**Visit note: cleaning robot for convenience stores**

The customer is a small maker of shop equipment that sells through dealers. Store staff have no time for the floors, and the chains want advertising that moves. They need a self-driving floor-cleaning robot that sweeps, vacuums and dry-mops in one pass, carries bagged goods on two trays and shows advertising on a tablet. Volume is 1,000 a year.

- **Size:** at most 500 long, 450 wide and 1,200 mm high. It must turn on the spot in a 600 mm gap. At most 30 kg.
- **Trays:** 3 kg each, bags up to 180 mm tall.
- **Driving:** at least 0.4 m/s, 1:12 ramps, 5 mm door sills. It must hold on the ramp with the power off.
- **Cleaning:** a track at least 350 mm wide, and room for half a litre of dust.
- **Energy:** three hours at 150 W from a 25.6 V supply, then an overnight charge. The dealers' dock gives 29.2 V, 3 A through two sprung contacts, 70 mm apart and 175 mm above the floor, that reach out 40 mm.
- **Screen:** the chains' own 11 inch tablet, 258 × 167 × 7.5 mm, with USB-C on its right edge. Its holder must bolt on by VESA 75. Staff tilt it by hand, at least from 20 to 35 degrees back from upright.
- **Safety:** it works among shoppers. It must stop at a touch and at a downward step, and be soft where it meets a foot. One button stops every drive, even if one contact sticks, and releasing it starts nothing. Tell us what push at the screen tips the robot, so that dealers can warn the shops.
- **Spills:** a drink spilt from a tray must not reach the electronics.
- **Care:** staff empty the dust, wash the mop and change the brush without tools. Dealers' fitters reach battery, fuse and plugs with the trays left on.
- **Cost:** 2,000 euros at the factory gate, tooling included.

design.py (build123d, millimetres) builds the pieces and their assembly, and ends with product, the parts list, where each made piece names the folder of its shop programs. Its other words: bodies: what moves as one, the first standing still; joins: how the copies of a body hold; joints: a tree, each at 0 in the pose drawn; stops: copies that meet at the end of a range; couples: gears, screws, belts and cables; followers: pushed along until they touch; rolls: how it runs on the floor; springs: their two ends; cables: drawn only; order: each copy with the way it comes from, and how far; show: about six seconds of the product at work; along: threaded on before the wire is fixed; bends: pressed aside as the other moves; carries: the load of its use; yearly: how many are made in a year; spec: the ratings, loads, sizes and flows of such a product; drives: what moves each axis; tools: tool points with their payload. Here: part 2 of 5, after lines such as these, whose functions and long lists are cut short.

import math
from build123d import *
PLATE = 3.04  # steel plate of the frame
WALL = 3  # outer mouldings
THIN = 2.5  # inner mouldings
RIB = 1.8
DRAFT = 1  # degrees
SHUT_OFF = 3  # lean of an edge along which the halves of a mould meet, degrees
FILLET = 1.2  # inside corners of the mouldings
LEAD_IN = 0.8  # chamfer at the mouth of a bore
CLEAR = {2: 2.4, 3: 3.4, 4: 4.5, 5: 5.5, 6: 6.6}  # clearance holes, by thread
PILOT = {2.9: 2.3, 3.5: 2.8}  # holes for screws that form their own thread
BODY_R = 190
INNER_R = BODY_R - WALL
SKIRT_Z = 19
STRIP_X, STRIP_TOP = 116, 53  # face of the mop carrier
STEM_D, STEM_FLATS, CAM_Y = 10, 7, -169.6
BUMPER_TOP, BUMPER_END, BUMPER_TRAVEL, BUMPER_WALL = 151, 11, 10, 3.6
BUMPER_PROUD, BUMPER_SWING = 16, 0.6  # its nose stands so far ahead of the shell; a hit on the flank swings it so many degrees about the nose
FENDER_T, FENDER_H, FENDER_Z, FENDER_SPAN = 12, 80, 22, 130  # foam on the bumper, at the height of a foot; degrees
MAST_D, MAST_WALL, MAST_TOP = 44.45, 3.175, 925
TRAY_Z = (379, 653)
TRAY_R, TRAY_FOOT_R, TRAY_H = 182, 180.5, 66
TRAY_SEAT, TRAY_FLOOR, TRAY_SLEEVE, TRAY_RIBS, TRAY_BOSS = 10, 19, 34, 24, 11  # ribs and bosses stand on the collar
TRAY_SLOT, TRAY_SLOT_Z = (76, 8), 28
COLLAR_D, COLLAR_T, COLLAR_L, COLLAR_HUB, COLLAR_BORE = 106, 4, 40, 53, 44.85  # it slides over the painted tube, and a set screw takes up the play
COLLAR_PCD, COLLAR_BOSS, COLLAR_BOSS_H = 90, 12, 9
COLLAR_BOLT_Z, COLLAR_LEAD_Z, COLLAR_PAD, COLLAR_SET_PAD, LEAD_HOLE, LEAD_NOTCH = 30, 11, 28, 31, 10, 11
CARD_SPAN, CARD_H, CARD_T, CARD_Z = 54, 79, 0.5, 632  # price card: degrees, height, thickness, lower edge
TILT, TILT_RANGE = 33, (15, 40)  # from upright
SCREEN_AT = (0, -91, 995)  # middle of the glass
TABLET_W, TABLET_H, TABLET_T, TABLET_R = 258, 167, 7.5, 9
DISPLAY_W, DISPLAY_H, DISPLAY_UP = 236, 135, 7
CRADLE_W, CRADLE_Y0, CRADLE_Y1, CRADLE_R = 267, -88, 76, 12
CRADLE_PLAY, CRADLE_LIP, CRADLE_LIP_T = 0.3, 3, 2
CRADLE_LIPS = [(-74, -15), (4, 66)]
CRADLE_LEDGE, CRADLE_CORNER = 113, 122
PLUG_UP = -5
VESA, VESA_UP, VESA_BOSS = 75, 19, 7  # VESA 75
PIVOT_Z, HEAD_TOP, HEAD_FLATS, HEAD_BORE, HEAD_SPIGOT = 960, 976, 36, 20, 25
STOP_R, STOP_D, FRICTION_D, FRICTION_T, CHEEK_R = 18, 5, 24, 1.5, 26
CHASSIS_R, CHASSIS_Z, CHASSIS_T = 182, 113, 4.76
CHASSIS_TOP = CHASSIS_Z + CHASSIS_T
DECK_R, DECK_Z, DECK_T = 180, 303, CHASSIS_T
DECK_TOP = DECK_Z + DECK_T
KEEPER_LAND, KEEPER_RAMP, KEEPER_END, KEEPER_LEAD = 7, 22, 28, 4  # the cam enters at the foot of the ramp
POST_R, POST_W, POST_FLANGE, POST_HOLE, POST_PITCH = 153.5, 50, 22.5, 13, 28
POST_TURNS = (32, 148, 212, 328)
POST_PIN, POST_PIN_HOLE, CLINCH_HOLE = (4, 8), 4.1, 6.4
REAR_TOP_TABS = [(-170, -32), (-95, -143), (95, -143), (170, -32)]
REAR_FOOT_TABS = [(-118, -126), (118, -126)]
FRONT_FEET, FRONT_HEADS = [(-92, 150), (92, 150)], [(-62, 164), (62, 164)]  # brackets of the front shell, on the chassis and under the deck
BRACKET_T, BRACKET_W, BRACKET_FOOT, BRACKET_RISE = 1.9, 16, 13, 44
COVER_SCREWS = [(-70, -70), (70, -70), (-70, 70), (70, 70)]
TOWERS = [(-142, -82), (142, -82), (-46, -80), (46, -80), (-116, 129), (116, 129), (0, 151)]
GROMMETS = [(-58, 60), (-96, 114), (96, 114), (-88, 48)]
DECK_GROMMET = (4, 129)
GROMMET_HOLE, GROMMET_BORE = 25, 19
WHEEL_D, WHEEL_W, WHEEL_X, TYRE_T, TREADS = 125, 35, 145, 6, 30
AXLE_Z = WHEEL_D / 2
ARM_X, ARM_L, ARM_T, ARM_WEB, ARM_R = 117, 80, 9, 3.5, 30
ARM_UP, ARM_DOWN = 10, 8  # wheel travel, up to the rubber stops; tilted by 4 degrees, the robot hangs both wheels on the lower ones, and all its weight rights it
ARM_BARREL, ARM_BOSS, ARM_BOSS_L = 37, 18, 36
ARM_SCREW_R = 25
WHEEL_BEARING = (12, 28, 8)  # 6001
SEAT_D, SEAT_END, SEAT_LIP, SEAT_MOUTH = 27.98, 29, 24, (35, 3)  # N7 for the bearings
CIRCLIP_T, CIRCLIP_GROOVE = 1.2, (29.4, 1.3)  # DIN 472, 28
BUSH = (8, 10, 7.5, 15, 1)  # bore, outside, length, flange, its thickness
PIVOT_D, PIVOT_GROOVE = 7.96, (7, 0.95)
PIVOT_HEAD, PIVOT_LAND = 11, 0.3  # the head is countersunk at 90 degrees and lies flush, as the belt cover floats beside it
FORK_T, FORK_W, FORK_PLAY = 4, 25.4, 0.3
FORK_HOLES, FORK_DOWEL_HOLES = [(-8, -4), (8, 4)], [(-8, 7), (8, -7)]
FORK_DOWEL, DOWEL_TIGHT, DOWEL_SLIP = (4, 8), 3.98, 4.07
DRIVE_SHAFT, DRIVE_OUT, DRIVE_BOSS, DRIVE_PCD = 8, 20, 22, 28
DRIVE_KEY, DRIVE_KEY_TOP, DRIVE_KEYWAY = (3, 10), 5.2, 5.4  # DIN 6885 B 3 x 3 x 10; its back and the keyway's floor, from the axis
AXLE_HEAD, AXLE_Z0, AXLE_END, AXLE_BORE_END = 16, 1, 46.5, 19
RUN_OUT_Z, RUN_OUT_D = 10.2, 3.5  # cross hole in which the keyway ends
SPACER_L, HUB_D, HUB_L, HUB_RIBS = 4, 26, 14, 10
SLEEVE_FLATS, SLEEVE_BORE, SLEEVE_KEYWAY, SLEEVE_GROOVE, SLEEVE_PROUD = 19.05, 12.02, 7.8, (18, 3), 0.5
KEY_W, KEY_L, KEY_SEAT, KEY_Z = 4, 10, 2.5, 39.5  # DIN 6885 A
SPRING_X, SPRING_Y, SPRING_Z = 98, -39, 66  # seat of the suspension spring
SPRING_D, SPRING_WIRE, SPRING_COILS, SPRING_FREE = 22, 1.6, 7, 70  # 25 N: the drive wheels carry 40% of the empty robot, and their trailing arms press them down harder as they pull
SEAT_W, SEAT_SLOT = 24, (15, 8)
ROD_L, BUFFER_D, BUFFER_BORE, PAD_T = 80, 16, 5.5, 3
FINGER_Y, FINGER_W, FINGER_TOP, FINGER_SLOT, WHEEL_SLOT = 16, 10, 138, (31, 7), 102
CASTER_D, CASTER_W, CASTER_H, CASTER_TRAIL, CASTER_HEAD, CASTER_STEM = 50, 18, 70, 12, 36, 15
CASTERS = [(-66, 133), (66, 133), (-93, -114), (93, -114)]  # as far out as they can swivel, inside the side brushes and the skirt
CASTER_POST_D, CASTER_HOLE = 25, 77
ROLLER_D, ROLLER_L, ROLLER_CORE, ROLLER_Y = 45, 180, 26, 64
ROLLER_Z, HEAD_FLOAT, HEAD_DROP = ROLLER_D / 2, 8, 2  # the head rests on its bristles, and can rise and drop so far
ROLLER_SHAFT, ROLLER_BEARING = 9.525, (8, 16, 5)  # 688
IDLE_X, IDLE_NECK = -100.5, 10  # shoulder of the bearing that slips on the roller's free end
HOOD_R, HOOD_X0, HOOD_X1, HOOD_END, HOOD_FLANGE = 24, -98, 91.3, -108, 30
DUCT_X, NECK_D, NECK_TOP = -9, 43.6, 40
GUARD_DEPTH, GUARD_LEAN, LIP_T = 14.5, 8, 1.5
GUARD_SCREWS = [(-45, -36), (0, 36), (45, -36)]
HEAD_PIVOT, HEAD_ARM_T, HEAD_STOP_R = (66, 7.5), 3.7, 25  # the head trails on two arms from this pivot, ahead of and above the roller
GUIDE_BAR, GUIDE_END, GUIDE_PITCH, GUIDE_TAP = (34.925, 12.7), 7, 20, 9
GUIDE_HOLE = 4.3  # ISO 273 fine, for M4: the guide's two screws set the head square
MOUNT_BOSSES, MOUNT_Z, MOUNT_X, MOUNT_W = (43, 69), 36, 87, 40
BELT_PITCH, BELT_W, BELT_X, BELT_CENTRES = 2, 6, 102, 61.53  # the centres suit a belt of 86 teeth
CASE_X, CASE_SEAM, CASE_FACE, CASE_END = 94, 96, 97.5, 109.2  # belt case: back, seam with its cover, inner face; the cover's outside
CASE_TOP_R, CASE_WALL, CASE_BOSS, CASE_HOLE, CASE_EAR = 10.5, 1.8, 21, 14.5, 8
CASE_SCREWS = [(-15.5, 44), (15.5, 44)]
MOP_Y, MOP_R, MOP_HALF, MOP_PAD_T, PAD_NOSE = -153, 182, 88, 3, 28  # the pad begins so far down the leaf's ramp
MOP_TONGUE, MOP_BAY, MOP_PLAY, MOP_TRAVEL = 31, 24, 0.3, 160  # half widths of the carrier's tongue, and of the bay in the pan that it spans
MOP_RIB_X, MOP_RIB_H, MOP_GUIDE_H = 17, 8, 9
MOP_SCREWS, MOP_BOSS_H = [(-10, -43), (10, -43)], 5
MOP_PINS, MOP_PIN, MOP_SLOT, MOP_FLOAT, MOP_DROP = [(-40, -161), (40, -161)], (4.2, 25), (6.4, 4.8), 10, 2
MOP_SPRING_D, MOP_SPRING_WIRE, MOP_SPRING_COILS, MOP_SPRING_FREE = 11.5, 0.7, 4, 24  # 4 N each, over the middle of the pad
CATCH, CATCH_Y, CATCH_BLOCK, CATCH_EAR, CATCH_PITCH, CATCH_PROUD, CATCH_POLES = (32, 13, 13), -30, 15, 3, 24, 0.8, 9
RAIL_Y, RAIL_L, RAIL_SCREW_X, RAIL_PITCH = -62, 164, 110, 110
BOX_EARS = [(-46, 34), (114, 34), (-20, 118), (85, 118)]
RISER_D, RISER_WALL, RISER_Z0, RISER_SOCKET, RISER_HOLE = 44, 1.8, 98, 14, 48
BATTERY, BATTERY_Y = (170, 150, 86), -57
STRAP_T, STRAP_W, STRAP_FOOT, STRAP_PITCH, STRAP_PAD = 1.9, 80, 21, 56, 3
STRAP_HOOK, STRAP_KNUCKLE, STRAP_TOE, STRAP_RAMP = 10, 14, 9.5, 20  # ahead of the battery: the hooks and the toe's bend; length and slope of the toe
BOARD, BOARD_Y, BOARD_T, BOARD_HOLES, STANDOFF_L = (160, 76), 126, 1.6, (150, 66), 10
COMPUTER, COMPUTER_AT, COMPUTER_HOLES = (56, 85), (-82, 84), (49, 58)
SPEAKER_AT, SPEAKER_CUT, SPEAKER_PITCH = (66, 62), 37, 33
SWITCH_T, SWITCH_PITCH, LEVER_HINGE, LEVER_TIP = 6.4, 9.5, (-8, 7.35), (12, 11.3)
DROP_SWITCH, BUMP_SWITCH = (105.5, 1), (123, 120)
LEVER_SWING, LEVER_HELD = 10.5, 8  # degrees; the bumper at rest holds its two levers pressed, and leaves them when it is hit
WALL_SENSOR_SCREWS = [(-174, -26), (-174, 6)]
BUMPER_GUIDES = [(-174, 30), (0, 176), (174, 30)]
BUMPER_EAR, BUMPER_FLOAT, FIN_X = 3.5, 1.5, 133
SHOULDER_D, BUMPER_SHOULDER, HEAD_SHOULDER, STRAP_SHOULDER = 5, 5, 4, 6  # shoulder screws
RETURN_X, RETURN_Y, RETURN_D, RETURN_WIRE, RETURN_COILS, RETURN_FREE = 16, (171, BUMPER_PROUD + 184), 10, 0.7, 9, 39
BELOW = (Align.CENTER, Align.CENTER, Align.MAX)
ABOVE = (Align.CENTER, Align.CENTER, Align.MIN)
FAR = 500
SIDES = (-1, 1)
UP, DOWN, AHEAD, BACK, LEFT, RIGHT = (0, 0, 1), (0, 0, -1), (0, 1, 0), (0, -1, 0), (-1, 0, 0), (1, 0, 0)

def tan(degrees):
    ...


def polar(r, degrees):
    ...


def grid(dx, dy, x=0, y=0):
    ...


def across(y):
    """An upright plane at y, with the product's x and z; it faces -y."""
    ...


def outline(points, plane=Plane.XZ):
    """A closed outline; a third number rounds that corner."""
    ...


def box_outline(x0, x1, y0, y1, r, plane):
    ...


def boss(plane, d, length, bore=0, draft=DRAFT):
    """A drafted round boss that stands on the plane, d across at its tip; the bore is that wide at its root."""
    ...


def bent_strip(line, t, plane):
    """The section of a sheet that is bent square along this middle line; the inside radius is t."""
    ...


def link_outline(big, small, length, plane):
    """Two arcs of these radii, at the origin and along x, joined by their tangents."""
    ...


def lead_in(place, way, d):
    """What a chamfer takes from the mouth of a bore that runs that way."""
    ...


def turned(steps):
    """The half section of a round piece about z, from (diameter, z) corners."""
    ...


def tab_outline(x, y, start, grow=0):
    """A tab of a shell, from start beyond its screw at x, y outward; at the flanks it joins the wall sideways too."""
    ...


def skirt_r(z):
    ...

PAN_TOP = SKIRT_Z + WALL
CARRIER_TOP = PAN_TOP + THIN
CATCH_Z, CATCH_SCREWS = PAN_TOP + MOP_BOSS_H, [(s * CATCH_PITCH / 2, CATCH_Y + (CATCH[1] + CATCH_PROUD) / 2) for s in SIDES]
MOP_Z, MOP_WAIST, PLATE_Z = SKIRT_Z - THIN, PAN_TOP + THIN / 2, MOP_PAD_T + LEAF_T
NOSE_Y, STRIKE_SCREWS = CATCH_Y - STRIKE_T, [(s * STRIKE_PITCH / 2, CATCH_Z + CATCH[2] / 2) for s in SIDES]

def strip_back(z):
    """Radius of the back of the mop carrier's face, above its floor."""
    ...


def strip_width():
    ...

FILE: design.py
def pin_slots():
    with BuildSketch(Plane.XY.offset(SKIRT_Z)) as slots:
        with Locations(*MOP_PINS):
            SlotOverall(*MOP_SLOT, rotation=90)
    return [widening(slot, 10) for slot in slots.sketch.faces()]


def strike_holes():
    return [boss(Plane((x, NOSE_Y, z), z_dir=BACK), CLEAR[3], WALL) for x, z in STRIKE_SCREWS]


def make_mop_carrier():
    """A tray that is drawn out to the rear by the lower edge of its face, with the mop under it."""
    waist, top = MOP_WAIST, STRIP_TOP
    with BuildPart() as carrier:
        revolve(outline([(strip_back(waist) + 0.15, MOP_Z), (skirt_r(MOP_Z), MOP_Z, 2.5), (skirt_r(top - 0.8), top - 0.8), (skirt_r(top) - 0.8, top), (strip_back(top), top), (strip_back(waist), waist)]), Axis.Z)
        add(strip_width(), mode=Mode.INTERSECT)
        with BuildSketch(Plane.XY.offset(PAN_TOP)):
            side = [(STRIP_X, -BODY_R), (STRIP_X, MOP_Y), (MOP_TONGUE, MOP_Y, 3), (MOP_TONGUE, NOSE_Y - 12), (MOP_BAY + 1, NOSE_Y, 3)]
            add(outline(side + [(-x, *rest) for x, *rest in side[::-1]], Plane.XY))
            Circle(INNER_R, mode=Mode.INTERSECT)
        extrude(amount=THIN)
        fillet(carrier.edges(Select.NEW).filter_by(GeomType.CIRCLE), FILLET)
        extrude(outline([(NOSE_Y, CARRIER_TOP), (NOSE_Y, CATCH_Z + CATCH[2]), (NOSE_Y - THIN, CATCH_Z + CATCH[2]), (NOSE_Y - THIN - 0.15, CARRIER_TOP)], Plane.YZ), MOP_RIB_X + RIB, both=True)  # seat of the catch's strike
        with BuildSketch(Plane.XY.offset(CARRIER_TOP)):
            with Locations((-MOP_RIB_X, NOSE_Y - 1), (MOP_RIB_X, NOSE_Y - 1)):
                Rectangle(RIB, BODY_R, align=(Align.CENTER, Align.MAX))
            Circle(INNER_R, mode=Mode.INTERSECT)
        extrude(amount=MOP_RIB_H, taper=DRAFT)
        for x, y in MOP_SCREWS:
            add(boss(Plane((x, y, CARRIER_TOP)), 6, MOP_BOSS_H))
            add(boss(Plane((x, y, PAN_TOP)), PILOT[2.9] - 0.15, THIN + MOP_BOSS_H, draft=0.6), mode=Mode.SUBTRACT)
        for x, y in MOP_PINS:  # a spigot for the spring, a seat for the pin's washer, and the slot
            add([boss(Plane((x, y, PAN_TOP), z_dir=DOWN), MOP_SPRING_D - 2, 1.5), boss(Plane((x, y, CARRIER_TOP)), MOP_SPRING_D - 2, PLATE_Z + MOP_PIN[1] - MOP_DROP - CARRIER_TOP)])
        add(pin_slots(), mode=Mode.SUBTRACT)
        add(strike_holes(), mode=Mode.SUBTRACT)
    return carrier.part


BUMPER_EAR_Z = CHASSIS_Z - 0.4 - BUMPER_EAR
FIN_Y = round(BUMP_SWITCH[1] - LEVER_HINGE[1] - (Vector(LEVER_TIP) - LEVER_HINGE).rotate(Axis.Z, -LEVER_HELD).Y - 0.2, 1)


def bumper_ears():
    """The slot at the nose guides the bumper; those at its ends leave it room to swing."""
    with BuildSketch(Plane.XY.offset(BUMPER_EAR_Z)) as ears:
        for x, y in BUMPER_GUIDES:
            add(box_outline(min(x - 7.5, 1.2 * x), max(x + 7.5, 1.2 * x), y - 6.5, y + BUMPER_TRAVEL + 9 + 20 * (x == 0), 3, Plane.XY))
            with Locations((x, y + BUMPER_TRAVEL / 2)):
                RectangleRounded(SHOULDER_D + 0.3 + 2 * BUMPER_FLOAT * (x != 0), SHOULDER_D + 0.3 + BUMPER_TRAVEL, SHOULDER_D / 2, mode=Mode.SUBTRACT)
        with Locations((0, BUMPER_PROUD)):
            Circle(INNER_R, mode=Mode.INTERSECT)
    return ears.sketch


def make_bumper():
    up, down, inner = (BUMPER_TOP - CHASSIS_Z) * tan(0.52), (BUMPER_EAR_Z - SKIRT_Z) * tan(0.52), BODY_R - BUMPER_WALL
    waist = BUMPER_EAR_Z + BUMPER_EAR / 2
    with BuildPart() as bumper:
        revolve(outline([(inner + down, SKIRT_Z), (BODY_R - down, SKIRT_Z, 1), (BODY_R, waist), (BODY_R - up, BUMPER_TOP, 1), (inner + up, BUMPER_TOP), (inner, waist)], across(BUMPER_PROUD)), Axis((0, BUMPER_PROUD, 0), UP))
        extrude(outline([(BUMPER_END + down, SKIRT_Z), (FAR, SKIRT_Z), (FAR, BUMPER_TOP), (BUMPER_END + up, BUMPER_TOP), (BUMPER_END, waist)], Plane.YZ), FAR, both=True, mode=Mode.INTERSECT)
        extrude(bumper_ears(), BUMPER_EAR)
        with BuildSketch(Plane.XY.offset(BUMPER_EAR_Z)):  # seats of the return springs
            with Locations((-RETURN_X, RETURN_Y[1]), (RETURN_X, RETURN_Y[1])):
                Rectangle(RETURN_D + 1, 3, align=(Align.CENTER, Align.MIN))
        extrude(amount=RETURN_D + 3, taper=0.6)
        with BuildSketch(Plane.XY.offset(waist)):  # fins behind the levers of the switches
            add([box_outline(*sorted((s * FIN_X, s * BODY_R)), FIN_Y - THIN, FIN_Y, 0, Plane.XY) for s in SIDES])
            with Locations((0, BUMPER_PROUD)):
                Circle(INNER_R + 1, mode=Mode.INTERSECT)
        extrude(amount=CHASSIS_TOP + SWITCH_T - waist, taper=0.6)
    return bumper.part


FENDER_R = round(BODY_R - (BUMPER_EAR_Z - FENDER_Z) * tan(0.52), 1)


def make_fender():
    """Curved about z, toward +y.."""
    with BuildPart() as fender:
        revolve(box_outline(FENDER_R, FENDER_R + FENDER_T, 0, FENDER_H, 0, Plane.XZ.rotated((0, 0, 90 - FENDER_SPAN / 2))), Axis.Z, FENDER_SPAN)
    return fender.part


COLLAR_SCREWS = [polar(COLLAR_PCD / 2, 45 + 90 * k) for k in range(4)]


def tray_slot(side, length):
    with BuildPart() as slot:
        with BuildSketch(Plane((side * (TRAY_R - 15), 0, TRAY_SLOT_Z), x_dir=(0, 1, 0), z_dir=(side, 0, 0))):
            SlotOverall(*TRAY_SLOT)
        extrude(amount=length, taper=-DRAFT)
    return slot.part


def make_tray():
    def outer(z):
        return TRAY_FOOT_R + (TRAY_R - TRAY_FOOT_R) * z / TRAY_H

    bore, top = MAST_D / 2 + 0.4, TRAY_FLOOR + WALL
    with BuildPart() as tray:
        revolve(outline([(bore + 0.1, TRAY_SEAT), (bore + WALL - 0.2, TRAY_SEAT), (bore + WALL, TRAY_FLOOR, WALL / 2), (outer(0) - WALL, TRAY_FLOOR, WALL / 2), (outer(0) - WALL + 0.3, 0), (outer(0), 0, 1.5), (TRAY_R, TRAY_H, 1.2), (TRAY_R - WALL, TRAY_H, 1.2), (outer(top) - WALL, top, 1.5),
                         (bore + WALL, top, 1.5), (bore + WALL - 0.6, TRAY_SLEEVE), (bore - 0.2, TRAY_SLEEVE)]), Axis.Z)
        root = bore + WALL / 2
        rib = outline([(-RIB / 2, TRAY_FLOOR), (RIB / 2, TRAY_FLOOR), (RIB / 2 - 0.1, TRAY_SEAT), (0.1 - RIB / 2, TRAY_SEAT)], Plane.YZ.offset(root))
        for k in range(TRAY_RIBS):  # from the hub over the collar to the rim
            extrude(rib.rotate(Axis.Z, k * 360 / TRAY_RIBS), TRAY_FOOT_R - WALL / 2 - root)
        add([boss(Plane((x, y, TRAY_FLOOR), z_dir=DOWN), TRAY_BOSS, TRAY_FLOOR - TRAY_SEAT) for x, y in COLLAR_SCREWS])
        with Locations(*[(x, y, TRAY_SEAT) for x, y in COLLAR_SCREWS]):
            Cone(CLEAR[5] / 2 + 0.15, CLEAR[5] / 2, top - TRAY_SEAT, align=ABOVE, mode=Mode.SUBTRACT)
        add(lead_in((0, 0, TRAY_SEAT), UP, 2 * bore), mode=Mode.SUBTRACT)
        add([tray_slot(s, 25) for s in (-1, 1)], mode=Mode.SUBTRACT)
    return tray.part


TRAY_LEAN = math.degrees(math.atan((TRAY_R - TRAY_FOOT_R) / TRAY_H))
CARD_MID = (CARD_Z + CARD_H - TRAY_Z[1]) / 2
CARD_R = round(TRAY_FOOT_R + CARD_MID * tan(TRAY_LEAN) + 0.07, 2)


def make_price_card():
    """Curved about z, and bulging toward -y."""
    with BuildPart() as card:
        revolve(box_outline(CARD_R, CARD_R + CARD_T, 0, CARD_H, 0, Plane.XZ.rotated((0, 0, -90 - CARD_SPAN / 2))), Axis.Z, CARD_SPAN)
    return card.part


COLLAR_Z = [z + TRAY_SEAT for z in TRAY_Z]
MAST_BOLT_Z = [DECK_TOP + COLLAR_BOLT_Z] + [z - COLLAR_BOLT_Z for z in COLLAR_Z]
HEAD_SCREW_Z = MAST_TOP - HEAD_SPIGOT / 2


def make_mast():
    """It stands on z = 0."""
    with BuildPart() as mast:
        with BuildSketch():
            Circle(MAST_D / 2)
            Circle(MAST_D / 2 - MAST_WALL, mode=Mode.SUBTRACT)
        extrude(amount=MAST_TOP - DECK_TOP)
        with Locations(*[Plane.YZ * Location((0, z - DECK_TOP)) for z in MAST_BOLT_Z]):
            Cylinder(CLEAR[6] / 2, 2 * MAST_D, mode=Mode.SUBTRACT)
        with Locations(Plane.XZ * Location((0, HEAD_SCREW_Z - DECK_TOP))):
            Cylinder(CLEAR[5] / 2, 2 * MAST_D, mode=Mode.SUBTRACT)
        with BuildSketch(Plane.XZ):  # an open notch, which comes down over the lead and its bush
            SlotCenterToCenter(2 * COLLAR_LEAD_Z, LEAD_NOTCH, rotation=90)
        extrude(amount=-MAST_D, mode=Mode.SUBTRACT)
    return mast.part


CRADLE_FLOOR = -TABLET_T
CRADLE_BACK = CRADLE_FLOOR - WALL
VESA_HOLES = grid(VESA, VESA, 0, VESA_UP)


def cradle_lips():
    """Where the lips reach over the tablet; the back has a window under each."""
    x, y = TABLET_W / 2 + CRADLE_PLAY, -TABLET_H / 2
    return [(min(s * x, s * (x - CRADLE_LIP)), max(s * x, s * (x - CRADLE_LIP)), y0, y1) for s in (-1, 1) for y0, y1 in CRADLE_LIPS] + [(-CRADLE_LEDGE + 1, CRADLE_LEDGE - 1, y, y + CRADLE_LIP)]


def widening(section, length, draft=0.7):
    with BuildPart() as shape:
        extrude(section, length, taper=-draft)
    return shape.part


def cradle_pocket():
    x = TABLET_W / 2 + CRADLE_PLAY
    return widening(outline([(-x, -TABLET_H / 2, TABLET_R), (x, -TABLET_H / 2, TABLET_R), (x, TABLET_H), (-x, TABLET_H)], Plane.XY.offset(CRADLE_FLOOR)), 20)


def cradle_mouth():
    """The lead-in for the tablet, at the open top."""
    x = TABLET_W / 2 + CRADLE_PLAY
    side = [(x - 0.5, CRADLE_Y1 - 3), (x + 1, CRADLE_Y1 + 3)]
    return widening(outline(side + [(-u, v) for u, v in side[::-1]], Plane.XY.offset(CRADLE_FLOOR)), 20, SHUT_OFF)


def ledge_gaps():
    lean = TABLET_T * tan(SHUT_OFF)
    return [widening(box_outline(*sorted((s * (CRADLE_LEDGE + lean), s * (CRADLE_CORNER - lean))), CRADLE_Y0 - 10, CRADLE_Y0 + 10, 0, Plane.XY.offset(CRADLE_FLOOR)), 20, SHUT_OFF) for s in (-1, 1)]


def lip_windows():
    return [widening(-box_outline(x0 - 0.15, x1 + 0.15, y0 - 0.15, y1 + 0.15, 0, Plane.XY.offset(CRADLE_PLAY)), 20, SHUT_OFF) for x0, x1, y0, y1 in cradle_lips()]


def plug_way(length):
    return widening(box_outline(PLUG_UP - 6.5, PLUG_UP + 6.5, CRADLE_FLOOR / 2 - 3, CRADLE_FLOOR / 2 + 3, 2.5, Plane.YZ.offset(TABLET_W / 2 - 1)), length)


def make_cradle():
    """In the screen's own axes: z = 0 is the glass, y points up along it."""
    x, front = CRADLE_W / 2, CRADLE_PLAY + CRADLE_LIP_T
    with BuildPart() as cradle:
        extrude(outline([(-x, CRADLE_Y0, CRADLE_R), (x, CRADLE_Y0, CRADLE_R), (x, CRADLE_Y1, 4), (-x, CRADLE_Y1, 4)], Plane.XY.offset(front)), CRADLE_BACK - front, taper=DRAFT)
        fillet(cradle.edges().group_by(Axis.Z)[0], 2.5)
        fillet(cradle.edges().group_by(Axis.Z)[-1], 1.2)
        add([cradle_pocket(), cradle_mouth(), *ledge_gaps()], mode=Mode.SUBTRACT)
        add(lip_windows(), mode=Mode.SUBTRACT)
        for x0, x1, y0, y1 in cradle_lips():
            side = x1 - x0 < y1 - y0
            extrude(box_outline(x0 - (side and x0 < 0), x1 + (side and x0 > 0), y0 - (not side), y1, 0, Plane.XY.offset(CRADLE_PLAY)), CRADLE_LIP_T)
        add(plug_way(10), mode=Mode.SUBTRACT)
        for x, y in VESA_HOLES:
            add(boss(Plane((x, y, CRADLE_BACK), z_dir=(0, 0, -1)), 10, VESA_BOSS))
            with Locations((x, y, CRADLE_BACK - VESA_BOSS)):
                Cylinder(2.5, VESA_BOSS + 0.5, align=ABOVE, mode=Mode.SUBTRACT)
    return cradle.part


def display_outline():
    return box_outline(-DISPLAY_W / 2, DISPLAY_W / 2, DISPLAY_UP - DISPLAY_H / 2, DISPLAY_UP + DISPLAY_H / 2, 0, Plane.XY)


def make_tablet():
    with BuildPart() as tablet:
        with BuildSketch():
            RectangleRounded(TABLET_W, TABLET_H, TABLET_R)
        extrude(amount=-TABLET_T)
        fillet(tablet.edges().group_by(Axis.Z)[0], 2.5)
        extrude(display_outline(), -1, mode=Mode.SUBTRACT)
        with Locations((0, TABLET_H / 2 - 4.5, 0)):
            Cylinder(2, 1, mode=Mode.SUBTRACT)  # camera
            with Locations((-8, 0)):
                Cylinder(1.2, 1, mode=Mode.SUBTRACT)  # its lamp
        with BuildSketch(Plane.YZ.offset(TABLET_W / 2)):  # USB-C socket
            with Locations((PLUG_UP, -TABLET_T / 2)):
                SlotOverall(8.34, 2.56)
        extrude(amount=-7, mode=Mode.SUBTRACT)
    return tablet.part


def make_tablet_display():
    with BuildPart() as display:
        extrude(display_outline(), -1)
    return display.part


def make_tablet_plug():
    """USB-C, angled; z = 0 is the tablet's edge."""
    with BuildPart() as plug:
        with BuildSketch():
            SlotOverall(8.4, 2.6)  # over its retaining springs
        extrude(amount=-6.5)
        with BuildSketch():
            SlotOverall(12, 5.4)
        extrude(amount=5.5)
        with BuildSketch(Plane.XY.offset(5.5)):
            with Locations((5, 0)):
                RectangleRounded(24, 8, 3)
        extrude(amount=8)
        fillet(plug.edges().group_by(Axis.Z)[-1], 2.5)
    return plug.part


SCREEN = Plane(SCREEN_AT, x_dir=(1, 0, 0), z_dir=(0, *polar(1, 180 - TILT)))


# ======== Mast fittings


def collar_mouths():
    return [lead_in((0, 0, 0), UP, COLLAR_BORE), lead_in((0, 0, COLLAR_L), DOWN, COLLAR_BORE)]


def collar_casting():
    """The mast's foot and, turned over, the carrier of each tray, without its holes. z = 0 is the flange's face."""
    with BuildPart() as collar:
        revolve(turned([(COLLAR_BORE - 4, 0), (COLLAR_D, 0), (COLLAR_D - 0.4, COLLAR_T, 1), (COLLAR_HUB + 1.4, COLLAR_T, 1.5), (COLLAR_HUB, COLLAR_L), (COLLAR_BORE - 4, COLLAR_L)]), Axis.Z)
        for x, y in COLLAR_SCREWS:
            add(boss(Plane((x, y, 0)), COLLAR_BOSS, COLLAR_BOSS_H, draft=3))
        for turn, pad in ((0, COLLAR_PAD), (180, COLLAR_PAD), (270, COLLAR_SET_PAD)):  # pads for the cross bolt and the set screw
            lean = COLLAR_BOLT_Z * tan(DRAFT)
            extrude(box_outline(MAST_D / 2 - 2, pad + lean, -6.5, 6.5, 1.5, Plane.XY.rotated((0, 0, turn))), COLLAR_L, taper=DRAFT)
        add(collar_mouths(), mode=Mode.SUBTRACT)
    return collar.part


def make_mast_collar():
    with BuildPart() as collar:
        add(collar_casting())
        Cylinder(COLLAR_BORE / 2, COLLAR_L, align=ABOVE, mode=Mode.SUBTRACT)
        with Locations(*COLLAR_SCREWS):
            Cylinder(2.5, COLLAR_BOSS_H, align=ABOVE, mode=Mode.SUBTRACT)  # M5
        with Locations(Plane.YZ * Location((0, COLLAR_BOLT_Z))):
            Cylinder(CLEAR[6] / 2, COLLAR_D, mode=Mode.SUBTRACT)
        with Locations(Plane.XZ * Location((0, COLLAR_BOLT_Z))):
            Cylinder(3, COLLAR_D, align=ABOVE, mode=Mode.SUBTRACT)  # M6
        with Locations(Plane.XZ * Location((0, COLLAR_LEAD_Z))):
            Cylinder(LEAD_HOLE / 2, COLLAR_D, align=BELOW, mode=Mode.SUBTRACT)
    return collar.part


HEAD_L, HEAD_FLATS_Z, HEAD_FIT = HEAD_TOP - MAST_TOP, 4, MAST_D - 2 * MAST_WALL - 0.4
HEAD_STEPS = [(HEAD_FIT - 2, -HEAD_SPIGOT), (HEAD_FIT, 1 - HEAD_SPIGOT), (HEAD_FIT, 0), (MAST_D - 0.45, 0), (MAST_D - 0.45, HEAD_L - 1), (MAST_D - 2.45, HEAD_L)]


def make_mast_head():
    """z = 0 is its shoulder on the mast."""
    pivot = PIVOT_Z - MAST_TOP
    with BuildPart() as head:
        revolve(turned([(HEAD_BORE, -HEAD_SPIGOT), *HEAD_STEPS, (HEAD_BORE, HEAD_L)]), Axis.Z)
        with Locations(*[(s * (HEAD_FLATS / 2 + 5), 0, HEAD_FLATS_Z) for s in (-1, 1)]):
            Box(10, MAST_D, HEAD_L, align=ABOVE, mode=Mode.SUBTRACT)
        for z, d in ((pivot, 6.1), (pivot - STOP_R, STOP_D - 0.02)):
            with Locations(Plane.YZ * Location((0, z))):
                Cylinder(d / 2, 2 * MAST_D, mode=Mode.SUBTRACT)
        with Locations(Plane.XZ * Location((0, HEAD_SCREW_Z - MAST_TOP))):
            Cylinder(2.5, 2 * MAST_D, mode=Mode.SUBTRACT)  # M5
    return head.part


CHEEK_X = HEAD_FLATS / 2 + FRICTION_T
CHEEK_FOOT = CRADLE_BACK - VESA_BOSS
PIVOT_ON_SCREEN = SCREEN.to_local_coords(Vector(0, 0, PIVOT_Z))
CHEEK_L = CHEEK_FOOT - PIVOT_ON_SCREEN.Z
CHEEK_PIVOT = PIVOT_ON_SCREEN.Y - VESA_UP


def cheek(side):
    """One of the two angles between cradle and mast head, in the screen's axes about the middle of the VESA holes; z = 0 lies on the cradle."""
    half, end = VESA / 2 + 8, math.degrees(0.2 / STOP_R)
    track = Edge.make_circle(STOP_R, Plane((CHEEK_PIVOT, -CHEEK_L, 0)), 180 + TILT_RANGE[0] + end, 180 + TILT_RANGE[1] - end)
    with BuildPart() as piece:
        extrude(bent_strip([(VESA / 2 + 8, -PLATE / 2), (CHEEK_X + PLATE / 2, -PLATE / 2), (CHEEK_X + PLATE / 2, -CHEEK_L - CHEEK_R)], PLATE, Plane.XZ), half, both=True)
        with BuildSketch(Plane.YZ):
            with Locations((CHEEK_PIVOT, -CHEEK_L)):
                Circle(CHEEK_R)
            Polygon((-half, 0), (-half, -18), (CHEEK_PIVOT - CHEEK_R, -CHEEK_L), (CHEEK_PIVOT + CHEEK_R, -CHEEK_L), (half, -18), (half, 0), align=None)
            with Locations((CHEEK_PIVOT, -CHEEK_L)):
                Circle(6.2 / 2, mode=Mode.SUBTRACT)
            SlotArc(track, STOP_D + 0.4, mode=Mode.SUBTRACT)  # its ends stop the tilt
        extrude(amount=VESA, mode=Mode.INTERSECT)
        with Locations((VESA / 2, -VESA / 2), (VESA / 2, VESA / 2)):
            Cylinder(CLEAR[4] / 2, 3 * PLATE, mode=Mode.SUBTRACT)
        if side < 0:
            mirror(about=Plane.YZ, mode=Mode.REPLACE)
    return piece.part


def make_right_cheek():
    return cheek(1)


def make_left_cheek():
    return cheek(-1)


def make_friction_washer():
    return ring(FRICTION_D, CLEAR[6], FRICTION_T)


# ======== Frame

FORK_X = ARM_X + ARM_BOSS_L / 2
PLATE_X = ARM_X - PLATE


def post_screws(r):
    return [tuple(Vector(r, s * POST_PITCH / 2).rotate(Axis.Z, turn))[:2] for turn in POST_TURNS for s in SIDES]


POST_FOOT_SCREWS, POST_HEAD_SCREWS = post_screws(POST_R - POST_HOLE), post_screws(POST_R + POST_HOLE)
POST_FOOT_PINS, POST_HEAD_PINS = [[polar(POST_R + s * POST_HOLE, turn) for turn in POST_TURNS] for s in SIDES]
FOOT_BRACKET_SCREWS, HEAD_BRACKET_SCREWS = [[(x, y - BRACKET_FOOT) for x, y in spots] for spots in (FRONT_FEET, FRONT_HEADS)]
FORK_SCREWS, FORK_DOWELS = [[(s * FORK_X + x, ARM_L + y) for s in SIDES for x, y in spots] for spots in (FORK_HOLES, FORK_DOWEL_HOLES)]
STRAP_SCREWS, STRAP_HOOKS = [[(k * STRAP_PITCH / 2, BATTERY_Y + s * (BATTERY[1] / 2 + reach)) for k in SIDES] for s, reach in zip(SIDES, (STRAP_FOOT - 5, STRAP_HOOK))]
BATTERY_STOPS = grid(BATTERY[0] + 11, 64, 0, BATTERY_Y)  # screw heads on washers, which hold the battery sideways
BOARD_SCREWS = grid(*BOARD_HOLES, 0, BOARD_Y)
COMPUTER_SCREWS = grid(*COMPUTER_HOLES, *COMPUTER_AT)
SPEAKER_SCREWS = grid(SPEAKER_PITCH, SPEAKER_PITCH, *SPEAKER_AT)
DROP_SCREWS, BUMP_SCREWS = [[(s * x + k * SWITCH_PITCH / 2, y) for s in SIDES for k in SIDES] for x, y in (DROP_SWITCH, BUMP_SWITCH)]
GUIDE_Y, GUIDE_Z = ROLLER_Y + HEAD_PIVOT[0], ROLLER_Z + HEAD_PIVOT[1]
GUIDE_SPOTS = [(s * GUIDE_PITCH / 2, GUIDE_Y) for s in SIDES]
RODS = [(s * SPRING_X, SPRING_Y) for s in SIDES]
RAIL_SCREWS = grid(2 * RAIL_SCREW_X, RAIL_PITCH, 0, RAIL_Y)
CHASSIS_TAPS = {6: RODS, 5: POST_FOOT_SCREWS + BATTERY_STOPS + FORK_SCREWS, 4: REAR_FOOT_TABS + TOWERS + STRAP_SCREWS + STRAP_HOOKS + BUMPER_GUIDES + FOOT_BRACKET_SCREWS, 3: BOARD_SCREWS + SPEAKER_SCREWS + WALL_SENSOR_SCREWS, 2: DROP_SCREWS + BUMP_SCREWS}
DECK_TAPS = {4: REAR_TOP_TABS + HEAD_BRACKET_SCREWS + COVER_SCREWS + RAIL_SCREWS + BOX_EARS, 3: COMPUTER_SCREWS}

def make_chassis():
    holes = [*CHASSIS_TAPS.items(), (CLEAR[6], CASTERS), (GUIDE_HOLE, GUIDE_SPOTS), (GROMMET_HOLE, GROMMETS), (SPEAKER_CUT, [SPEAKER_AT]), (RISER_HOLE, [(DUCT_X, ROLLER_Y)]), (POST_PIN_HOLE, POST_FOOT_PINS), (DOWEL_SLIP, FORK_DOWELS)]
    with BuildPart() as chassis:
        with BuildSketch():
            Circle(CHASSIS_R)
            for d, spots in holes:
                with Locations(*spots):
                    Circle(d / 2, mode=Mode.SUBTRACT)
            add([tab_outline(x, y, 6.5, 1) for x, y in REAR_FOOT_TABS], mode=Mode.SUBTRACT)
            with GridLocations(2 * WHEEL_X, 0, 2, 1):
                RectangleRounded(WHEEL_W + 5, WHEEL_SLOT, 5, mode=Mode.SUBTRACT)
            with Locations(*[(s * (PLATE_X + PLATE / 2), FINGER_Y + FINGER_W / 2) for s in SIDES]):  # the fingers of the motor plates come through here
                SlotOverall(*FINGER_SLOT, rotation=90, mode=Mode.SUBTRACT)
            with Locations((-RETURN_X, RETURN_Y[0]), (RETURN_X, RETURN_Y[0])):  # seats of the bumper's springs, each with a tongue
                Rectangle(RETURN_D + 3, 30, align=(Align.CENTER, Align.MIN), mode=Mode.SUBTRACT)
                Rectangle(RETURN_D - 4, 14, align=(Align.CENTER, Align.MIN))
            add([box_outline(*sorted((s * (FIN_X - BUMPER_FLOAT), s * BODY_R)), FIN_Y - THIN - BUMPER_TRAVEL - 3, BODY_R, 2, Plane.XY) for s in SIDES], mode=Mode.SUBTRACT)  # room for its fins
        extrude(amount=CHASSIS_T)
    return chassis.part


def make_deck():
    holes = [*DECK_TAPS.items(), (CLEAR[5], POST_HEAD_SCREWS + COLLAR_SCREWS), (GROMMET_HOLE, [DECK_GROMMET]), (POST_PIN_HOLE, POST_HEAD_PINS)]
    with BuildPart() as deck:
        with BuildSketch():
            Circle(DECK_R)
            for d, spots in holes:
                with Locations(*spots):
                    Circle(d / 2, mode=Mode.SUBTRACT)
            add([tab_outline(x, y, 6, 1) for x, y in REAR_TOP_TABS], mode=Mode.SUBTRACT)
            half = [(KEEPER_LAND, CAM_Y - 0.1), (KEEPER_RAMP, CAM_Y - KEEPER_LEAD), (KEEPER_END, CAM_Y - KEEPER_LEAD, 2), (KEEPER_END, CAM_Y + PLATE + 2, 2)]  # keeper of the latch: its ramp draws the bin against the gasket
            add(outline(half + [(-x, *rest) for x, *rest in half[::-1]], Plane.XY), mode=Mode.SUBTRACT)
        extrude(amount=DECK_T)
    return deck.part


POST_H = DECK_Z - CHASSIS_TOP


def make_post():
    """A Z of plate: the foot points to the robot's middle (-x), the head away from it."""
    with BuildPart() as post:
        extrude(bent_strip([(-POST_FLANGE, PLATE / 2), (0, PLATE / 2), (0, POST_H - PLATE / 2), (POST_FLANGE, POST_H - PLATE / 2)], PLATE, Plane.XZ), POST_W / 2, both=True)
        for x, z, d in ((-POST_HOLE, 0, CLEAR[5]), (POST_HOLE, POST_H, CLINCH_HOLE)):
            with Locations((x, 0, z)):
                Cylinder(POST_PIN[0] / 2, 3 * PLATE, mode=Mode.SUBTRACT)
                with GridLocations(0, POST_PITCH, 1, 2):
                    Cylinder(d / 2, 3 * PLATE, mode=Mode.SUBTRACT)
    return post.part


def make_shell_bracket():
    """The front shell lies against its face, y = 0."""
    t, edge = BRACKET_T, BRACKET_W / 2
    with BuildPart() as bracket:
        extrude(bent_strip([(-BRACKET_FOOT - edge + 1, t / 2), (-t / 2, t / 2), (-t / 2, BRACKET_RISE + edge)], t, Plane.YZ), edge, both=True)
        with Locations((0, -BRACKET_FOOT)):
            Cylinder(CLEAR[4] / 2, 3 * t, mode=Mode.SUBTRACT)
        with Locations(Plane.XZ * Location((0, BRACKET_RISE))):
            Cylinder(2, 3 * t, mode=Mode.SUBTRACT)  # M4
    return bracket.part


def make_battery_strap():
    """It leaves with the battery through the bin door. Its forked toe is a ramp: it runs under the heads of two shoulder screws, which draw the strap down on its pad."""
    t, knuckle = STRAP_T, BATTERY[1] / 2 + STRAP_KNUCKLE
    y, top, foot = BATTERY[1] / 2 + 0.3 + t / 2, BATTERY[2] + STRAP_PAD - 1 + t / 2, STRAP_SHOULDER - t / 2
    upper = Vector(knuckle, STRAP_SHOULDER) + polar(STRAP_TOE, -STRAP_RAMP)
    lower = upper - polar(t, 90 - STRAP_RAMP)
    with BuildPart() as strap:
        with BuildSketch(Plane.YZ):
            add(bent_strip([(-y - STRAP_FOOT, t / 2), (-y, t / 2), (-y, top), (y, top), (y, foot), (knuckle - t, foot)], t, Plane.XY))
            add(outline([(knuckle - t, foot + t / 2), (knuckle, foot + t / 2, 2 * t), (upper.X, upper.Y), (lower.X, lower.Y), (knuckle - t * tan(STRAP_RAMP / 2), foot - t / 2, t), (knuckle - t, foot - t / 2)], Plane.XY))
        extrude(amount=STRAP_W / 2, both=True)
        with Locations(*[(x, y - BATTERY_Y) for x, y in STRAP_SCREWS]):
            Cylinder(CLEAR[4] / 2, 3 * t, mode=Mode.SUBTRACT)
        for x, hook in STRAP_HOOKS:
            half, root, mouth = SHOULDER_D / 2 + 0.4, hook - BATTERY_Y, knuckle + STRAP_TOE
            extrude(outline([(x - half - 2.5, mouth), (x - half, mouth - 7), (x - half, root - half, 2), (x + half, root - half, 2), (x + half, mouth - 7), (x + half + 2.5, mouth)], Plane.XY), STRAP_SHOULDER, mode=Mode.SUBTRACT)
    return strap.part


def make_strap_pad():
    with BuildPart() as pad:
        with BuildSketch():
            RectangleRounded(STRAP_W - 4, BATTERY[1] - 20, 4)
        extrude(amount=STRAP_PAD)
    return pad.part


# ======== Wheel modules. Axes of their round pieces: z along the axle, outward from the arm's inner face; x toward the pivot.

ARM_SCREWS = [polar(ARM_SCREW_R, 120 * k) for k in range(3)]
DRIVE_SCREWS = [polar(DRIVE_PCD / 2, 45 + 90 * k) for k in range(4)]
BEARING_Z = SEAT_END - 2 * WHEEL_BEARING[2]
HUB_Z = SEAT_END + SPACER_L
WHEEL_MID = WHEEL_X - ARM_X


def arm_outline(inset, z):
    return link_outline(ARM_R - inset, ARM_BOSS / 2 + 1 - inset, ARM_L, Plane.XY.offset(z))


def arm_casting():
    """The swing arm without its bores; it is symmetric, so that one die serves both sides."""
    with BuildPart() as arm:
        extrude(arm_outline(0, 0), ARM_T, taper=2)
        extrude(arm_outline(ARM_WEB + 0.6, ARM_WEB), ARM_T, taper=-3, mode=Mode.SUBTRACT)
        add(boss(Plane.XY, ARM_BARREL - 1.5, SEAT_END + THIN, draft=1.5))
        add(boss(Plane.XY, SEAT_MOUTH[0] + 6, SEAT_MOUTH[1] + ARM_WEB, draft=3))
        add(boss(Plane((ARM_L, 0, 0)), ARM_BOSS - 1.5, ARM_BOSS_L))
        add([boss(Plane((x, y, 0)), 8.5, ARM_T, draft=3) for x, y in ARM_SCREWS])
        extrude(box_outline(ARM_SCREW_R, ARM_L, -2, 2, 0, Plane.XY), ARM_T, taper=3)  # middle rib
        add(boss(Plane.XY, SEAT_MOUTH[0], SEAT_MOUTH[1], draft=5), mode=Mode.SUBTRACT)
        add(boss(Plane((0, 0, SEAT_END - 1)), SEAT_LIP, THIN + 1, draft=3), mode=Mode.SUBTRACT)
        add([lead_in((0, 0, SEAT_MOUTH[1]), UP, SEAT_D), lead_in((ARM_L, 0, 0), UP, BUSH[1]), lead_in((ARM_L, 0, ARM_BOSS_L), DOWN, BUSH[1])], mode=Mode.SUBTRACT)
    return arm.part


def make_swing_arm():
    with BuildPart() as arm:
        add(arm_casting())
        Cylinder(SEAT_D / 2, SEAT_END, align=ABOVE, mode=Mode.SUBTRACT)
        with Locations((0, 0, BEARING_Z)):
            Cylinder(CIRCLIP_GROOVE[0] / 2, CIRCLIP_GROOVE[1], align=BELOW, mode=Mode.SUBTRACT)
        with Locations((ARM_L, 0)):
            Cylinder(BUSH[1] / 2, ARM_BOSS_L, align=ABOVE, mode=Mode.SUBTRACT)
        with Locations(*ARM_SCREWS):
            Cylinder(2, ARM_T, align=ABOVE, mode=Mode.SUBTRACT)  # M4
    return arm.part


def motor_plate(side):
    """In the product's axes about the middle of its outer face. Its tail is bent in as the seat of the spring; its finger works the wheel-drop switch."""
    seat, y0, y1 = SPRING_Z - AXLE_Z, SPRING_Y - SEAT_W / 2, SPRING_Y + SEAT_W / 2
    low, top, reach = seat - 22, FINGER_TOP - AXLE_Z, ARM_X - SPRING_X + SEAT_W / 2
    with BuildPart() as plate:
        extrude(outline([(y0, seat - 14), (y0, low, 3), (-18, -ARM_R + 2, 8), (8, -ARM_R + 2, 8), (ARM_R + 2, -6, 8), (ARM_R + 2, 12, 8), (FINGER_Y + FINGER_W, 28, 8), (FINGER_Y + FINGER_W, top, 3), (FINGER_Y, top, 3), (FINGER_Y, ARM_R - 1, 3),
                         (y1 + 4, ARM_R - 1, 6), (y1 + 4, seat - 10, 1.9), (y1, seat - 10, 1.9), (y1, seat - 7), (y0, seat - 7)], Plane.YZ), -PLATE)
        extrude(bent_strip([(-PLATE / 2, seat - 7), (-PLATE / 2, seat - PLATE / 2), (-reach, seat - PLATE / 2)], PLATE, across(y1)), SEAT_W)
        with BuildSketch(Plane.YZ):
            Circle(DRIVE_BOSS / 2 + 0.1)
            for spots, thread in ((DRIVE_SCREWS, 3), (ARM_SCREWS, 4)):
                with Locations(*spots):
                    Circle(CLEAR[thread] / 2)
        extrude(amount=-PLATE, mode=Mode.SUBTRACT)
        with BuildSketch(Plane.XY.offset(seat)):
            with Locations((SPRING_X - ARM_X, SPRING_Y - 1.5)):
                SlotOverall(*SEAT_SLOT, rotation=90)
        extrude(amount=-PLATE, mode=Mode.SUBTRACT)
        if side < 0:
            mirror(about=Plane.YZ, mode=Mode.REPLACE)
    return plate.part


def make_right_motor_plate():
    return motor_plate(1)


def make_left_motor_plate():
    return motor_plate(-1)


FORK_GAP = ARM_BOSS_L + 2 * BUSH[4] + 2 * FORK_PLAY
FORK_SINK = PIVOT_HEAD + 2 * PIVOT_LAND


def make_pivot_bracket():
    """A U of flat bar that carries the arm between its legs, which are reamed in line; two dowels set the wheel's toe. z = 0 lies against the chassis, and the pin enters from -x."""
    x, drop = (FORK_GAP + FORK_T) / 2, CHASSIS_Z - AXLE_Z
    with BuildPart() as bracket:
        extrude(bent_strip([(-x, -drop - FORK_W / 2), (-x, -FORK_T / 2), (x, -FORK_T / 2), (x, -drop - FORK_W / 2)], FORK_T, Plane.XZ), FORK_W / 2, both=True)
        with Locations(Plane((-x - FORK_T / 2, 0, -drop), z_dir=LEFT)):
            CounterSinkHole(BUSH[0] / 2, FORK_SINK / 2, counter_sink_angle=90)
        for d, spots in ((CLEAR[5], FORK_HOLES), (DOWEL_TIGHT, FORK_DOWEL_HOLES)):
            with Locations(*spots):
                Cylinder(d / 2, 3 * FORK_T, mode=Mode.SUBTRACT)
    return bracket.part


PIVOT_GRIP = FORK_GAP + 2 * FORK_T + 0.3
PIVOT_END = PIVOT_GRIP + PIVOT_GROOVE[1] + 2
PIVOT_STEPS = [(PIVOT_HEAD, 0), (PIVOT_HEAD, PIVOT_LAND), (PIVOT_D, (FORK_SINK - PIVOT_D) / 2), (PIVOT_D, PIVOT_END - 0.6), (PIVOT_D - 1.2, PIVOT_END)]


def ring_groove(d, z, width):
    with BuildPart(Plane.XY.offset(z)) as groove:
        Cylinder(d, width, align=ABOVE)
        Cylinder(d / 2, width, align=ABOVE, mode=Mode.SUBTRACT)
    return groove.part


def make_pivot_pin():
    with BuildPart() as pin:
        revolve(turned([(0, 0), *PIVOT_STEPS, (0, PIVOT_END)]), Axis.Z)
        add(ring_groove(PIVOT_GROOVE[0], PIVOT_GRIP, PIVOT_GROOVE[1]), mode=Mode.SUBTRACT)
    return pin.part


AXLE_D, AXLE_THREAD, AXLE_TIP, AXLE_RELIEF = WHEEL_BEARING[0], 8, 62, (6.2, 2)
AXLE_STEPS = [(AXLE_HEAD, AXLE_Z0), (AXLE_HEAD, BEARING_Z), (AXLE_D, BEARING_Z), (AXLE_D, AXLE_END - 0.6), (AXLE_D - 1.2, AXLE_END), (AXLE_THREAD, AXLE_END), (AXLE_THREAD, AXLE_TIP - 0.9), (AXLE_THREAD - 1.8, AXLE_TIP)]


def key_outline(plane):
    with BuildSketch(plane) as sketch:
        SlotOverall(KEY_L, KEY_W, rotation=90)
    return sketch.sketch


def make_axle():
    """The motor's shaft is keyed in its head, and the wheel on its end."""
    with BuildPart() as axle:
        revolve(turned([(DRIVE_SHAFT, AXLE_Z0), *AXLE_STEPS, (0, AXLE_TIP), (0, AXLE_BORE_END + 2.3), (DRIVE_SHAFT, AXLE_BORE_END)]), Axis.Z)  # M8
        add(ring_groove(AXLE_RELIEF[0], AXLE_END, AXLE_RELIEF[1]), mode=Mode.SUBTRACT)
        extrude(key_outline(Plane.YZ.offset(AXLE_D / 2 - KEY_SEAT).shift_origin((AXLE_D / 2 - KEY_SEAT, 0, KEY_Z))), KEY_W, mode=Mode.SUBTRACT)
        extrude(box_outline(0, DRIVE_KEYWAY, -DRIVE_KEY[0] / 2, DRIVE_KEY[0] / 2, 0, Plane.XY), RUN_OUT_Z, mode=Mode.SUBTRACT)
        with Locations(Plane.YZ * Location((0, RUN_OUT_Z))):
            Cylinder(RUN_OUT_D / 2, AXLE_HEAD, align=ABOVE, mode=Mode.SUBTRACT)
    return axle.part


SPACER_D, SPACER_BORE = 15.875, 12.1


def make_wheel_spacer():
    return ring(SPACER_D, SPACER_BORE, SPACER_L)


RIM_D = WHEEL_D - 2 * TYRE_T
RIM_Z0, RIM_Z1 = WHEEL_MID - WHEEL_W / 2, WHEEL_MID + WHEEL_W / 2
RIM_TAPER = 2 * WHEEL_W * tan(0.6)
WEB_Z = HUB_Z + 1


SLEEVE_GROOVE_Z = HUB_Z + (HUB_L - SLEEVE_GROOVE[1]) / 2


def sleeve_blank():
    with BuildPart() as blank:
        with BuildSketch(Plane.XY.offset(HUB_Z)):
            RegularPolygon(SLEEVE_FLATS / 2, 6, major_radius=False)
        extrude(amount=HUB_L)
        add(ring_groove(SLEEVE_GROOVE[0], SLEEVE_GROOVE_Z, SLEEVE_GROOVE[1]), mode=Mode.SUBTRACT)
    return blank.part


def make_hub_sleeve():
    """The hub is moulded round it; it takes the key's torque and the nut's clamp."""
    with BuildPart() as sleeve:
        add(sleeve_blank())
        Cylinder(SLEEVE_BORE / 2, FAR, mode=Mode.SUBTRACT)
        add(lead_in((0, 0, HUB_Z), UP, SLEEVE_BORE - 1), mode=Mode.SUBTRACT)
        extrude(box_outline(0, SLEEVE_KEYWAY, -KEY_W / 2, KEY_W / 2, 0, Plane.XY.offset(HUB_Z)), HUB_L, mode=Mode.SUBTRACT)
    return sleeve.part


def make_wheel_hub():
    web, inside, low, high = WEB_Z + WALL, RIM_D - 2 * WALL, HUB_Z + SLEEVE_PROUD, HUB_Z + HUB_L - SLEEVE_PROUD
    with BuildPart() as hub:
        revolve(turned([(AXLE_D, low), (HUB_D, low), (HUB_D + 1, WEB_Z), (inside - 0.6, WEB_Z, 1.5), (inside, RIM_Z0), (RIM_D, RIM_Z0), (RIM_D - RIM_TAPER, RIM_Z1), (inside - 0.2, RIM_Z1), (inside - 0.6, web),
                        (HUB_D, web), (HUB_D - 0.6, high), (AXLE_D, high)]), Axis.Z)
        rib = outline([(-1.1, web), (1.1, web), (0.9, RIM_Z1 - 1), (-0.9, RIM_Z1 - 1)], Plane.YZ.offset(HUB_D / 2 - 1))
        for k in range(HUB_RIBS):
            extrude(rib.rotate(Axis.Z, k * 360 / HUB_RIBS), (inside - HUB_D) / 2 + 1.5)
        add(sleeve_blank(), mode=Mode.SUBTRACT)
    return hub.part


def make_tyre():
    with BuildPart() as tyre:
        revolve(turned([(RIM_D, RIM_Z0), (WHEEL_D, RIM_Z0, 3), (WHEEL_D, RIM_Z1, 3), (RIM_D - RIM_TAPER, RIM_Z1)]), Axis.Z)
        for z, turn, align in ((WHEEL_MID + 2, 0, ABOVE), (WHEEL_MID - 2, 180 / TREADS, BELOW)):  # two staggered rows of tread
            with Locations((0, 0, z)), PolarLocations(WHEEL_D / 2, TREADS, turn):
                Box(3, 3.5, WHEEL_W, align=align, mode=Mode.SUBTRACT)
    return tyre.part


def rod(d, length):
    with BuildPart() as piece:
        Cylinder(d / 2, length, align=ABOVE)
    return piece.part


def ring(outside, bore, length):
    with BuildPart() as piece:
        Cylinder(outside / 2, length, align=ABOVE)
        Cylinder(bore / 2, length, align=ABOVE, mode=Mode.SUBTRACT)
    return piece.part


SPRING_L = CHASSIS_Z - SPRING_Z
BUFFER_REACH = ARM_L - SPRING_Y + BUFFER_D / 2
LEVERAGE = BUFFER_REACH / ARM_L
BUFFER_L = round(SPRING_L - ARM_UP * LEVERAGE)
ROD_NUT_Z = SPRING_Z - PLATE - round(ARM_DOWN * LEVERAGE) - PAD_T


def make_wheel_spring():
    return ring(SPRING_D, SPRING_D - 2 * SPRING_WIRE, SPRING_L)


def make_bump_stop():
    """A rubber sleeve on the spring's rod: it guides the spring and ends the wheel's upward travel."""
    return ring(BUFFER_D, BUFFER_BORE, BUFFER_L)


def make_rebound_pad():
    return ring(BUFFER_D, BUFFER_BORE, PAD_T)


CASTER_POST_L, CASTER_TAPS = CHASSIS_Z - CASTER_H, (17, 13)
CASTER_POST_STEPS = [(CASTER_POST_D - 1, 0), (CASTER_POST_D, 0.5), (CASTER_POST_D, CASTER_POST_L - 0.5), (CASTER_POST_D - 1, CASTER_POST_L)]


def make_caster_post():
    low, high = CASTER_TAPS[0], CASTER_POST_L - CASTER_TAPS[1]
    with BuildPart() as post:
        revolve(turned([(8, 0), *CASTER_POST_STEPS, (6, CASTER_POST_L), (6, high), (5, high), (5, low + 4), (6.8, low + 4), (6.8, low), (8, low)]), Axis.Z)  # M8 below, M6 above
    return post.part


# ======== Brush head. Its pieces are built about the middle of the roller.


IDLE_END = IDLE_X - ROLLER_BEARING[2]


def hood_section(closed):
    """Half of the trough along the roller. One end takes the belt case's boss, the other the idle bearing, which only the guard's seat closes in."""
    seat, lip, case = ROLLER_BEARING[1] / 2, ROLLER_BEARING[1] / 2 - 1.5, CASE_BOSS / 2 + 0.05
    end = [(IDLE_END - 0.15, seat), (IDLE_END - 0.15, lip), (HOOD_END, lip)] if closed else [(HOOD_END, seat)]
    inside = [(CASE_X, case), (HOOD_X1 + 0.3, case), (HOOD_X1 - 0.3, HOOD_R, FILLET), (HOOD_X0 + 0.4, HOOD_R, FILLET), (HOOD_X0 - 0.4, lip), (IDLE_X + 0.15, lip), (IDLE_X + 0.15, seat), *end]
    return outline(inside + [(HOOD_END + 0.2, seat + THIN), (IDLE_X - 0.5, seat + THIN), (IDLE_X + 0.4, HOOD_R + THIN), (CASE_X - 0.7, HOOD_R + THIN)], Plane.XY)


def hood_flange(z):
    with BuildSketch(Plane.XY.offset(z)) as flange:
        add(box_outline(IDLE_X, CASE_X, -HOOD_FLANGE, HOOD_FLANGE, 2, Plane.XY))
        with Locations(*GUARD_SCREWS):
            RectangleRounded(12, 14, 4)
        for x0, x1, y in ((HOOD_X0 - 1, HOOD_X1 + 1, HOOD_R + 1), (HOOD_END, 0, ROLLER_BEARING[1] / 2 + 1), (0, CASE_END, CASE_BOSS / 2 + 1)):
            add(box_outline(x0, x1, -y, y, 0, Plane.XY), mode=Mode.SUBTRACT)
    return flange.sketch


HEAD_ARM_X = (GUIDE_BAR[0] + HEAD_SHOULDER) / 2
HEAD_RANGE = [round(math.degrees(math.asin(rise / HEAD_PIVOT[0])), 1) for rise in (-HEAD_DROP, HEAD_FLOAT)]
HEAD_STOP = Vector(HEAD_PIVOT) + polar(HEAD_STOP_R, 90 + sum(HEAD_RANGE) / 2)
HEAD_ARM_HOLES = [(HEAD_PIVOT, SHOULDER_D + 0.1), ((HEAD_STOP.X, HEAD_STOP.Y), round(SHOULDER_D + HEAD_STOP_R * math.radians(HEAD_RANGE[1] - HEAD_RANGE[0]), 1))]  # the second ends the float both ways


def head_arms():
    (y, z), root = HEAD_PIVOT, HOOD_R - 4
    top = z + HEAD_STOP_R + 9
    with BuildPart() as arms:
        for s in SIDES:
            extrude(outline([(s * HEAD_ARM_X + k * (HEAD_ARM_T / 2 - h * tan(0.55)), h) for k, h in ((-1, 0), (1, 0), (1, top), (-1, top))]), -FAR)
        extrude(outline([(root, 0), (y + 8, 0), (y + 7.5, top, 6), (y - 8, top, 6), (root, 14)], Plane.YZ), FAR, both=True, mode=Mode.INTERSECT)
        extrude(box_outline(-HEAD_ARM_X, HEAD_ARM_X, HOOD_R + 2, y - 12, 0, Plane.XY), THIN)
    return arms.part


def hood_moulding():
    trough = Solid.make_cylinder(HOOD_R + 1, FAR, Plane.YZ.offset(-FAR / 2))
    with BuildPart() as hood:
        revolve(hood_section(False), Axis.X, 180)
        extrude(hood_flange(0), THIN)
        fillet(hood.edges(Select.NEW).filter_by(Axis.X).group_by(Axis.Z)[-1].group_by(SortBy.LENGTH)[-1], FILLET)
        add(head_arms() - trough)
        fillet(hood.edges(Select.NEW).filter_by_position(Axis.Z, 2 * THIN, HOOD_R / 2), 1)  # roots of the arms
        add(boss(Plane((DUCT_X, 0, 5)), NECK_D, NECK_TOP - 5, draft=0.6) - trough)
        fillet(hood.edges(Select.NEW), FILLET)
        add(boss(Plane((DUCT_X, 0, 0)), NECK_D - 2 * THIN, NECK_TOP, draft=0.6), mode=Mode.SUBTRACT)
        for x in MOUNT_BOSSES:
            add(boss(Plane((x, 0, HOOD_R + 1)), 7.5, MOUNT_Z - HOOD_R - 1))
            fillet(hood.edges(Select.NEW), FILLET)
            with Locations((x, 0, MOUNT_Z)):
                Cylinder(PILOT[3.5] / 2, MOUNT_Z - HOOD_R - THIN, align=BELOW, mode=Mode.SUBTRACT)
        add([boss(Plane((x, y, 0)), 8.5, 7) for x, y in GUARD_SCREWS])
        fillet(hood.edges(Select.NEW), FILLET)
        add([boss(Plane((x, y, 0)), 3.86, 7, draft=0.6) for x, y in GUARD_SCREWS], mode=Mode.SUBTRACT)
    return hood.part


def make_brush_hood():
    with BuildPart() as hood:
        add(hood_moulding())
        for spot, d in HEAD_ARM_HOLES:
            with Locations(Plane.YZ * Location(spot)):
                Cylinder(d / 2, FAR, mode=Mode.SUBTRACT)
    return hood.part


def guard_body(inset, top, bottom):
    x0, x1, y = IDLE_X - 0.5 + inset, CASE_X - inset, HOOD_R + THIN - inset
    with BuildPart() as shape:
        loft([box_outline(x0 - z * tan(2), x1 + z * tan(2), -y - z * tan(GUARD_LEAN), y + z * tan(GUARD_LEAN), 0, Plane.XY.offset(z)) for z in (top, bottom)], ruled=True)
    return shape.part


def make_brush_guard():
    seat = ROLLER_BEARING[1] / 2
    with BuildPart() as guard:
        add(guard_body(0, 0, -GUARD_DEPTH))
        add(guard_body(THIN, 1, -GUARD_DEPTH - 1), mode=Mode.SUBTRACT)
        with Locations(Plane.YZ):
            Cylinder(seat + 1, FAR, align=BELOW, mode=Mode.SUBTRACT)
            Cylinder(CASE_BOSS / 2 + 0.05, FAR, align=ABOVE, mode=Mode.SUBTRACT)
        add(Solid.revolve(hood_section(True), -180, Axis.X) & Solid.make_cylinder(seat + THIN + 0.3, FAR, Plane.YZ.offset(-FAR)))
        extrude(hood_flange(-THIN), THIN)
        with Locations(*GUARD_SCREWS):
            Cylinder(CLEAR[3] / 2, 3 * THIN, mode=Mode.SUBTRACT)
    return guard.part


def case_outline(inset, x):
    """Round the belt; its lower end is level with the guard's sole."""
    return link_outline(GUARD_DEPTH - inset, CASE_TOP_R - inset, BELT_CENTRES, Plane((x, 0, 0), x_dir=UP, z_dir=RIGHT))


def case_ears(x):
    with BuildSketch(Plane.YZ.offset(x)) as ears:
        with Locations((0, CASE_SCREWS[1][1])):
            SlotCenterToCenter(2 * CASE_SCREWS[1][0], CASE_EAR + 0.5)
    return ears.sketch


def bearing_seat(mouth):
    """The room for a roller bearing: a drafted bore with a lead-in, and six straight ribs that grip the ring."""
    _, outside, width = ROLLER_BEARING
    with BuildPart() as seat:
        add(boss(mouth, outside + 0.3, width))
        with Locations(mouth), PolarLocations(outside / 2 + 0.96, 6):
            Cylinder(1, width, align=ABOVE, mode=Mode.SUBTRACT)
        add(lead_in(mouth.origin, mouth.z_dir, outside - LEAD_IN))
    return seat.part
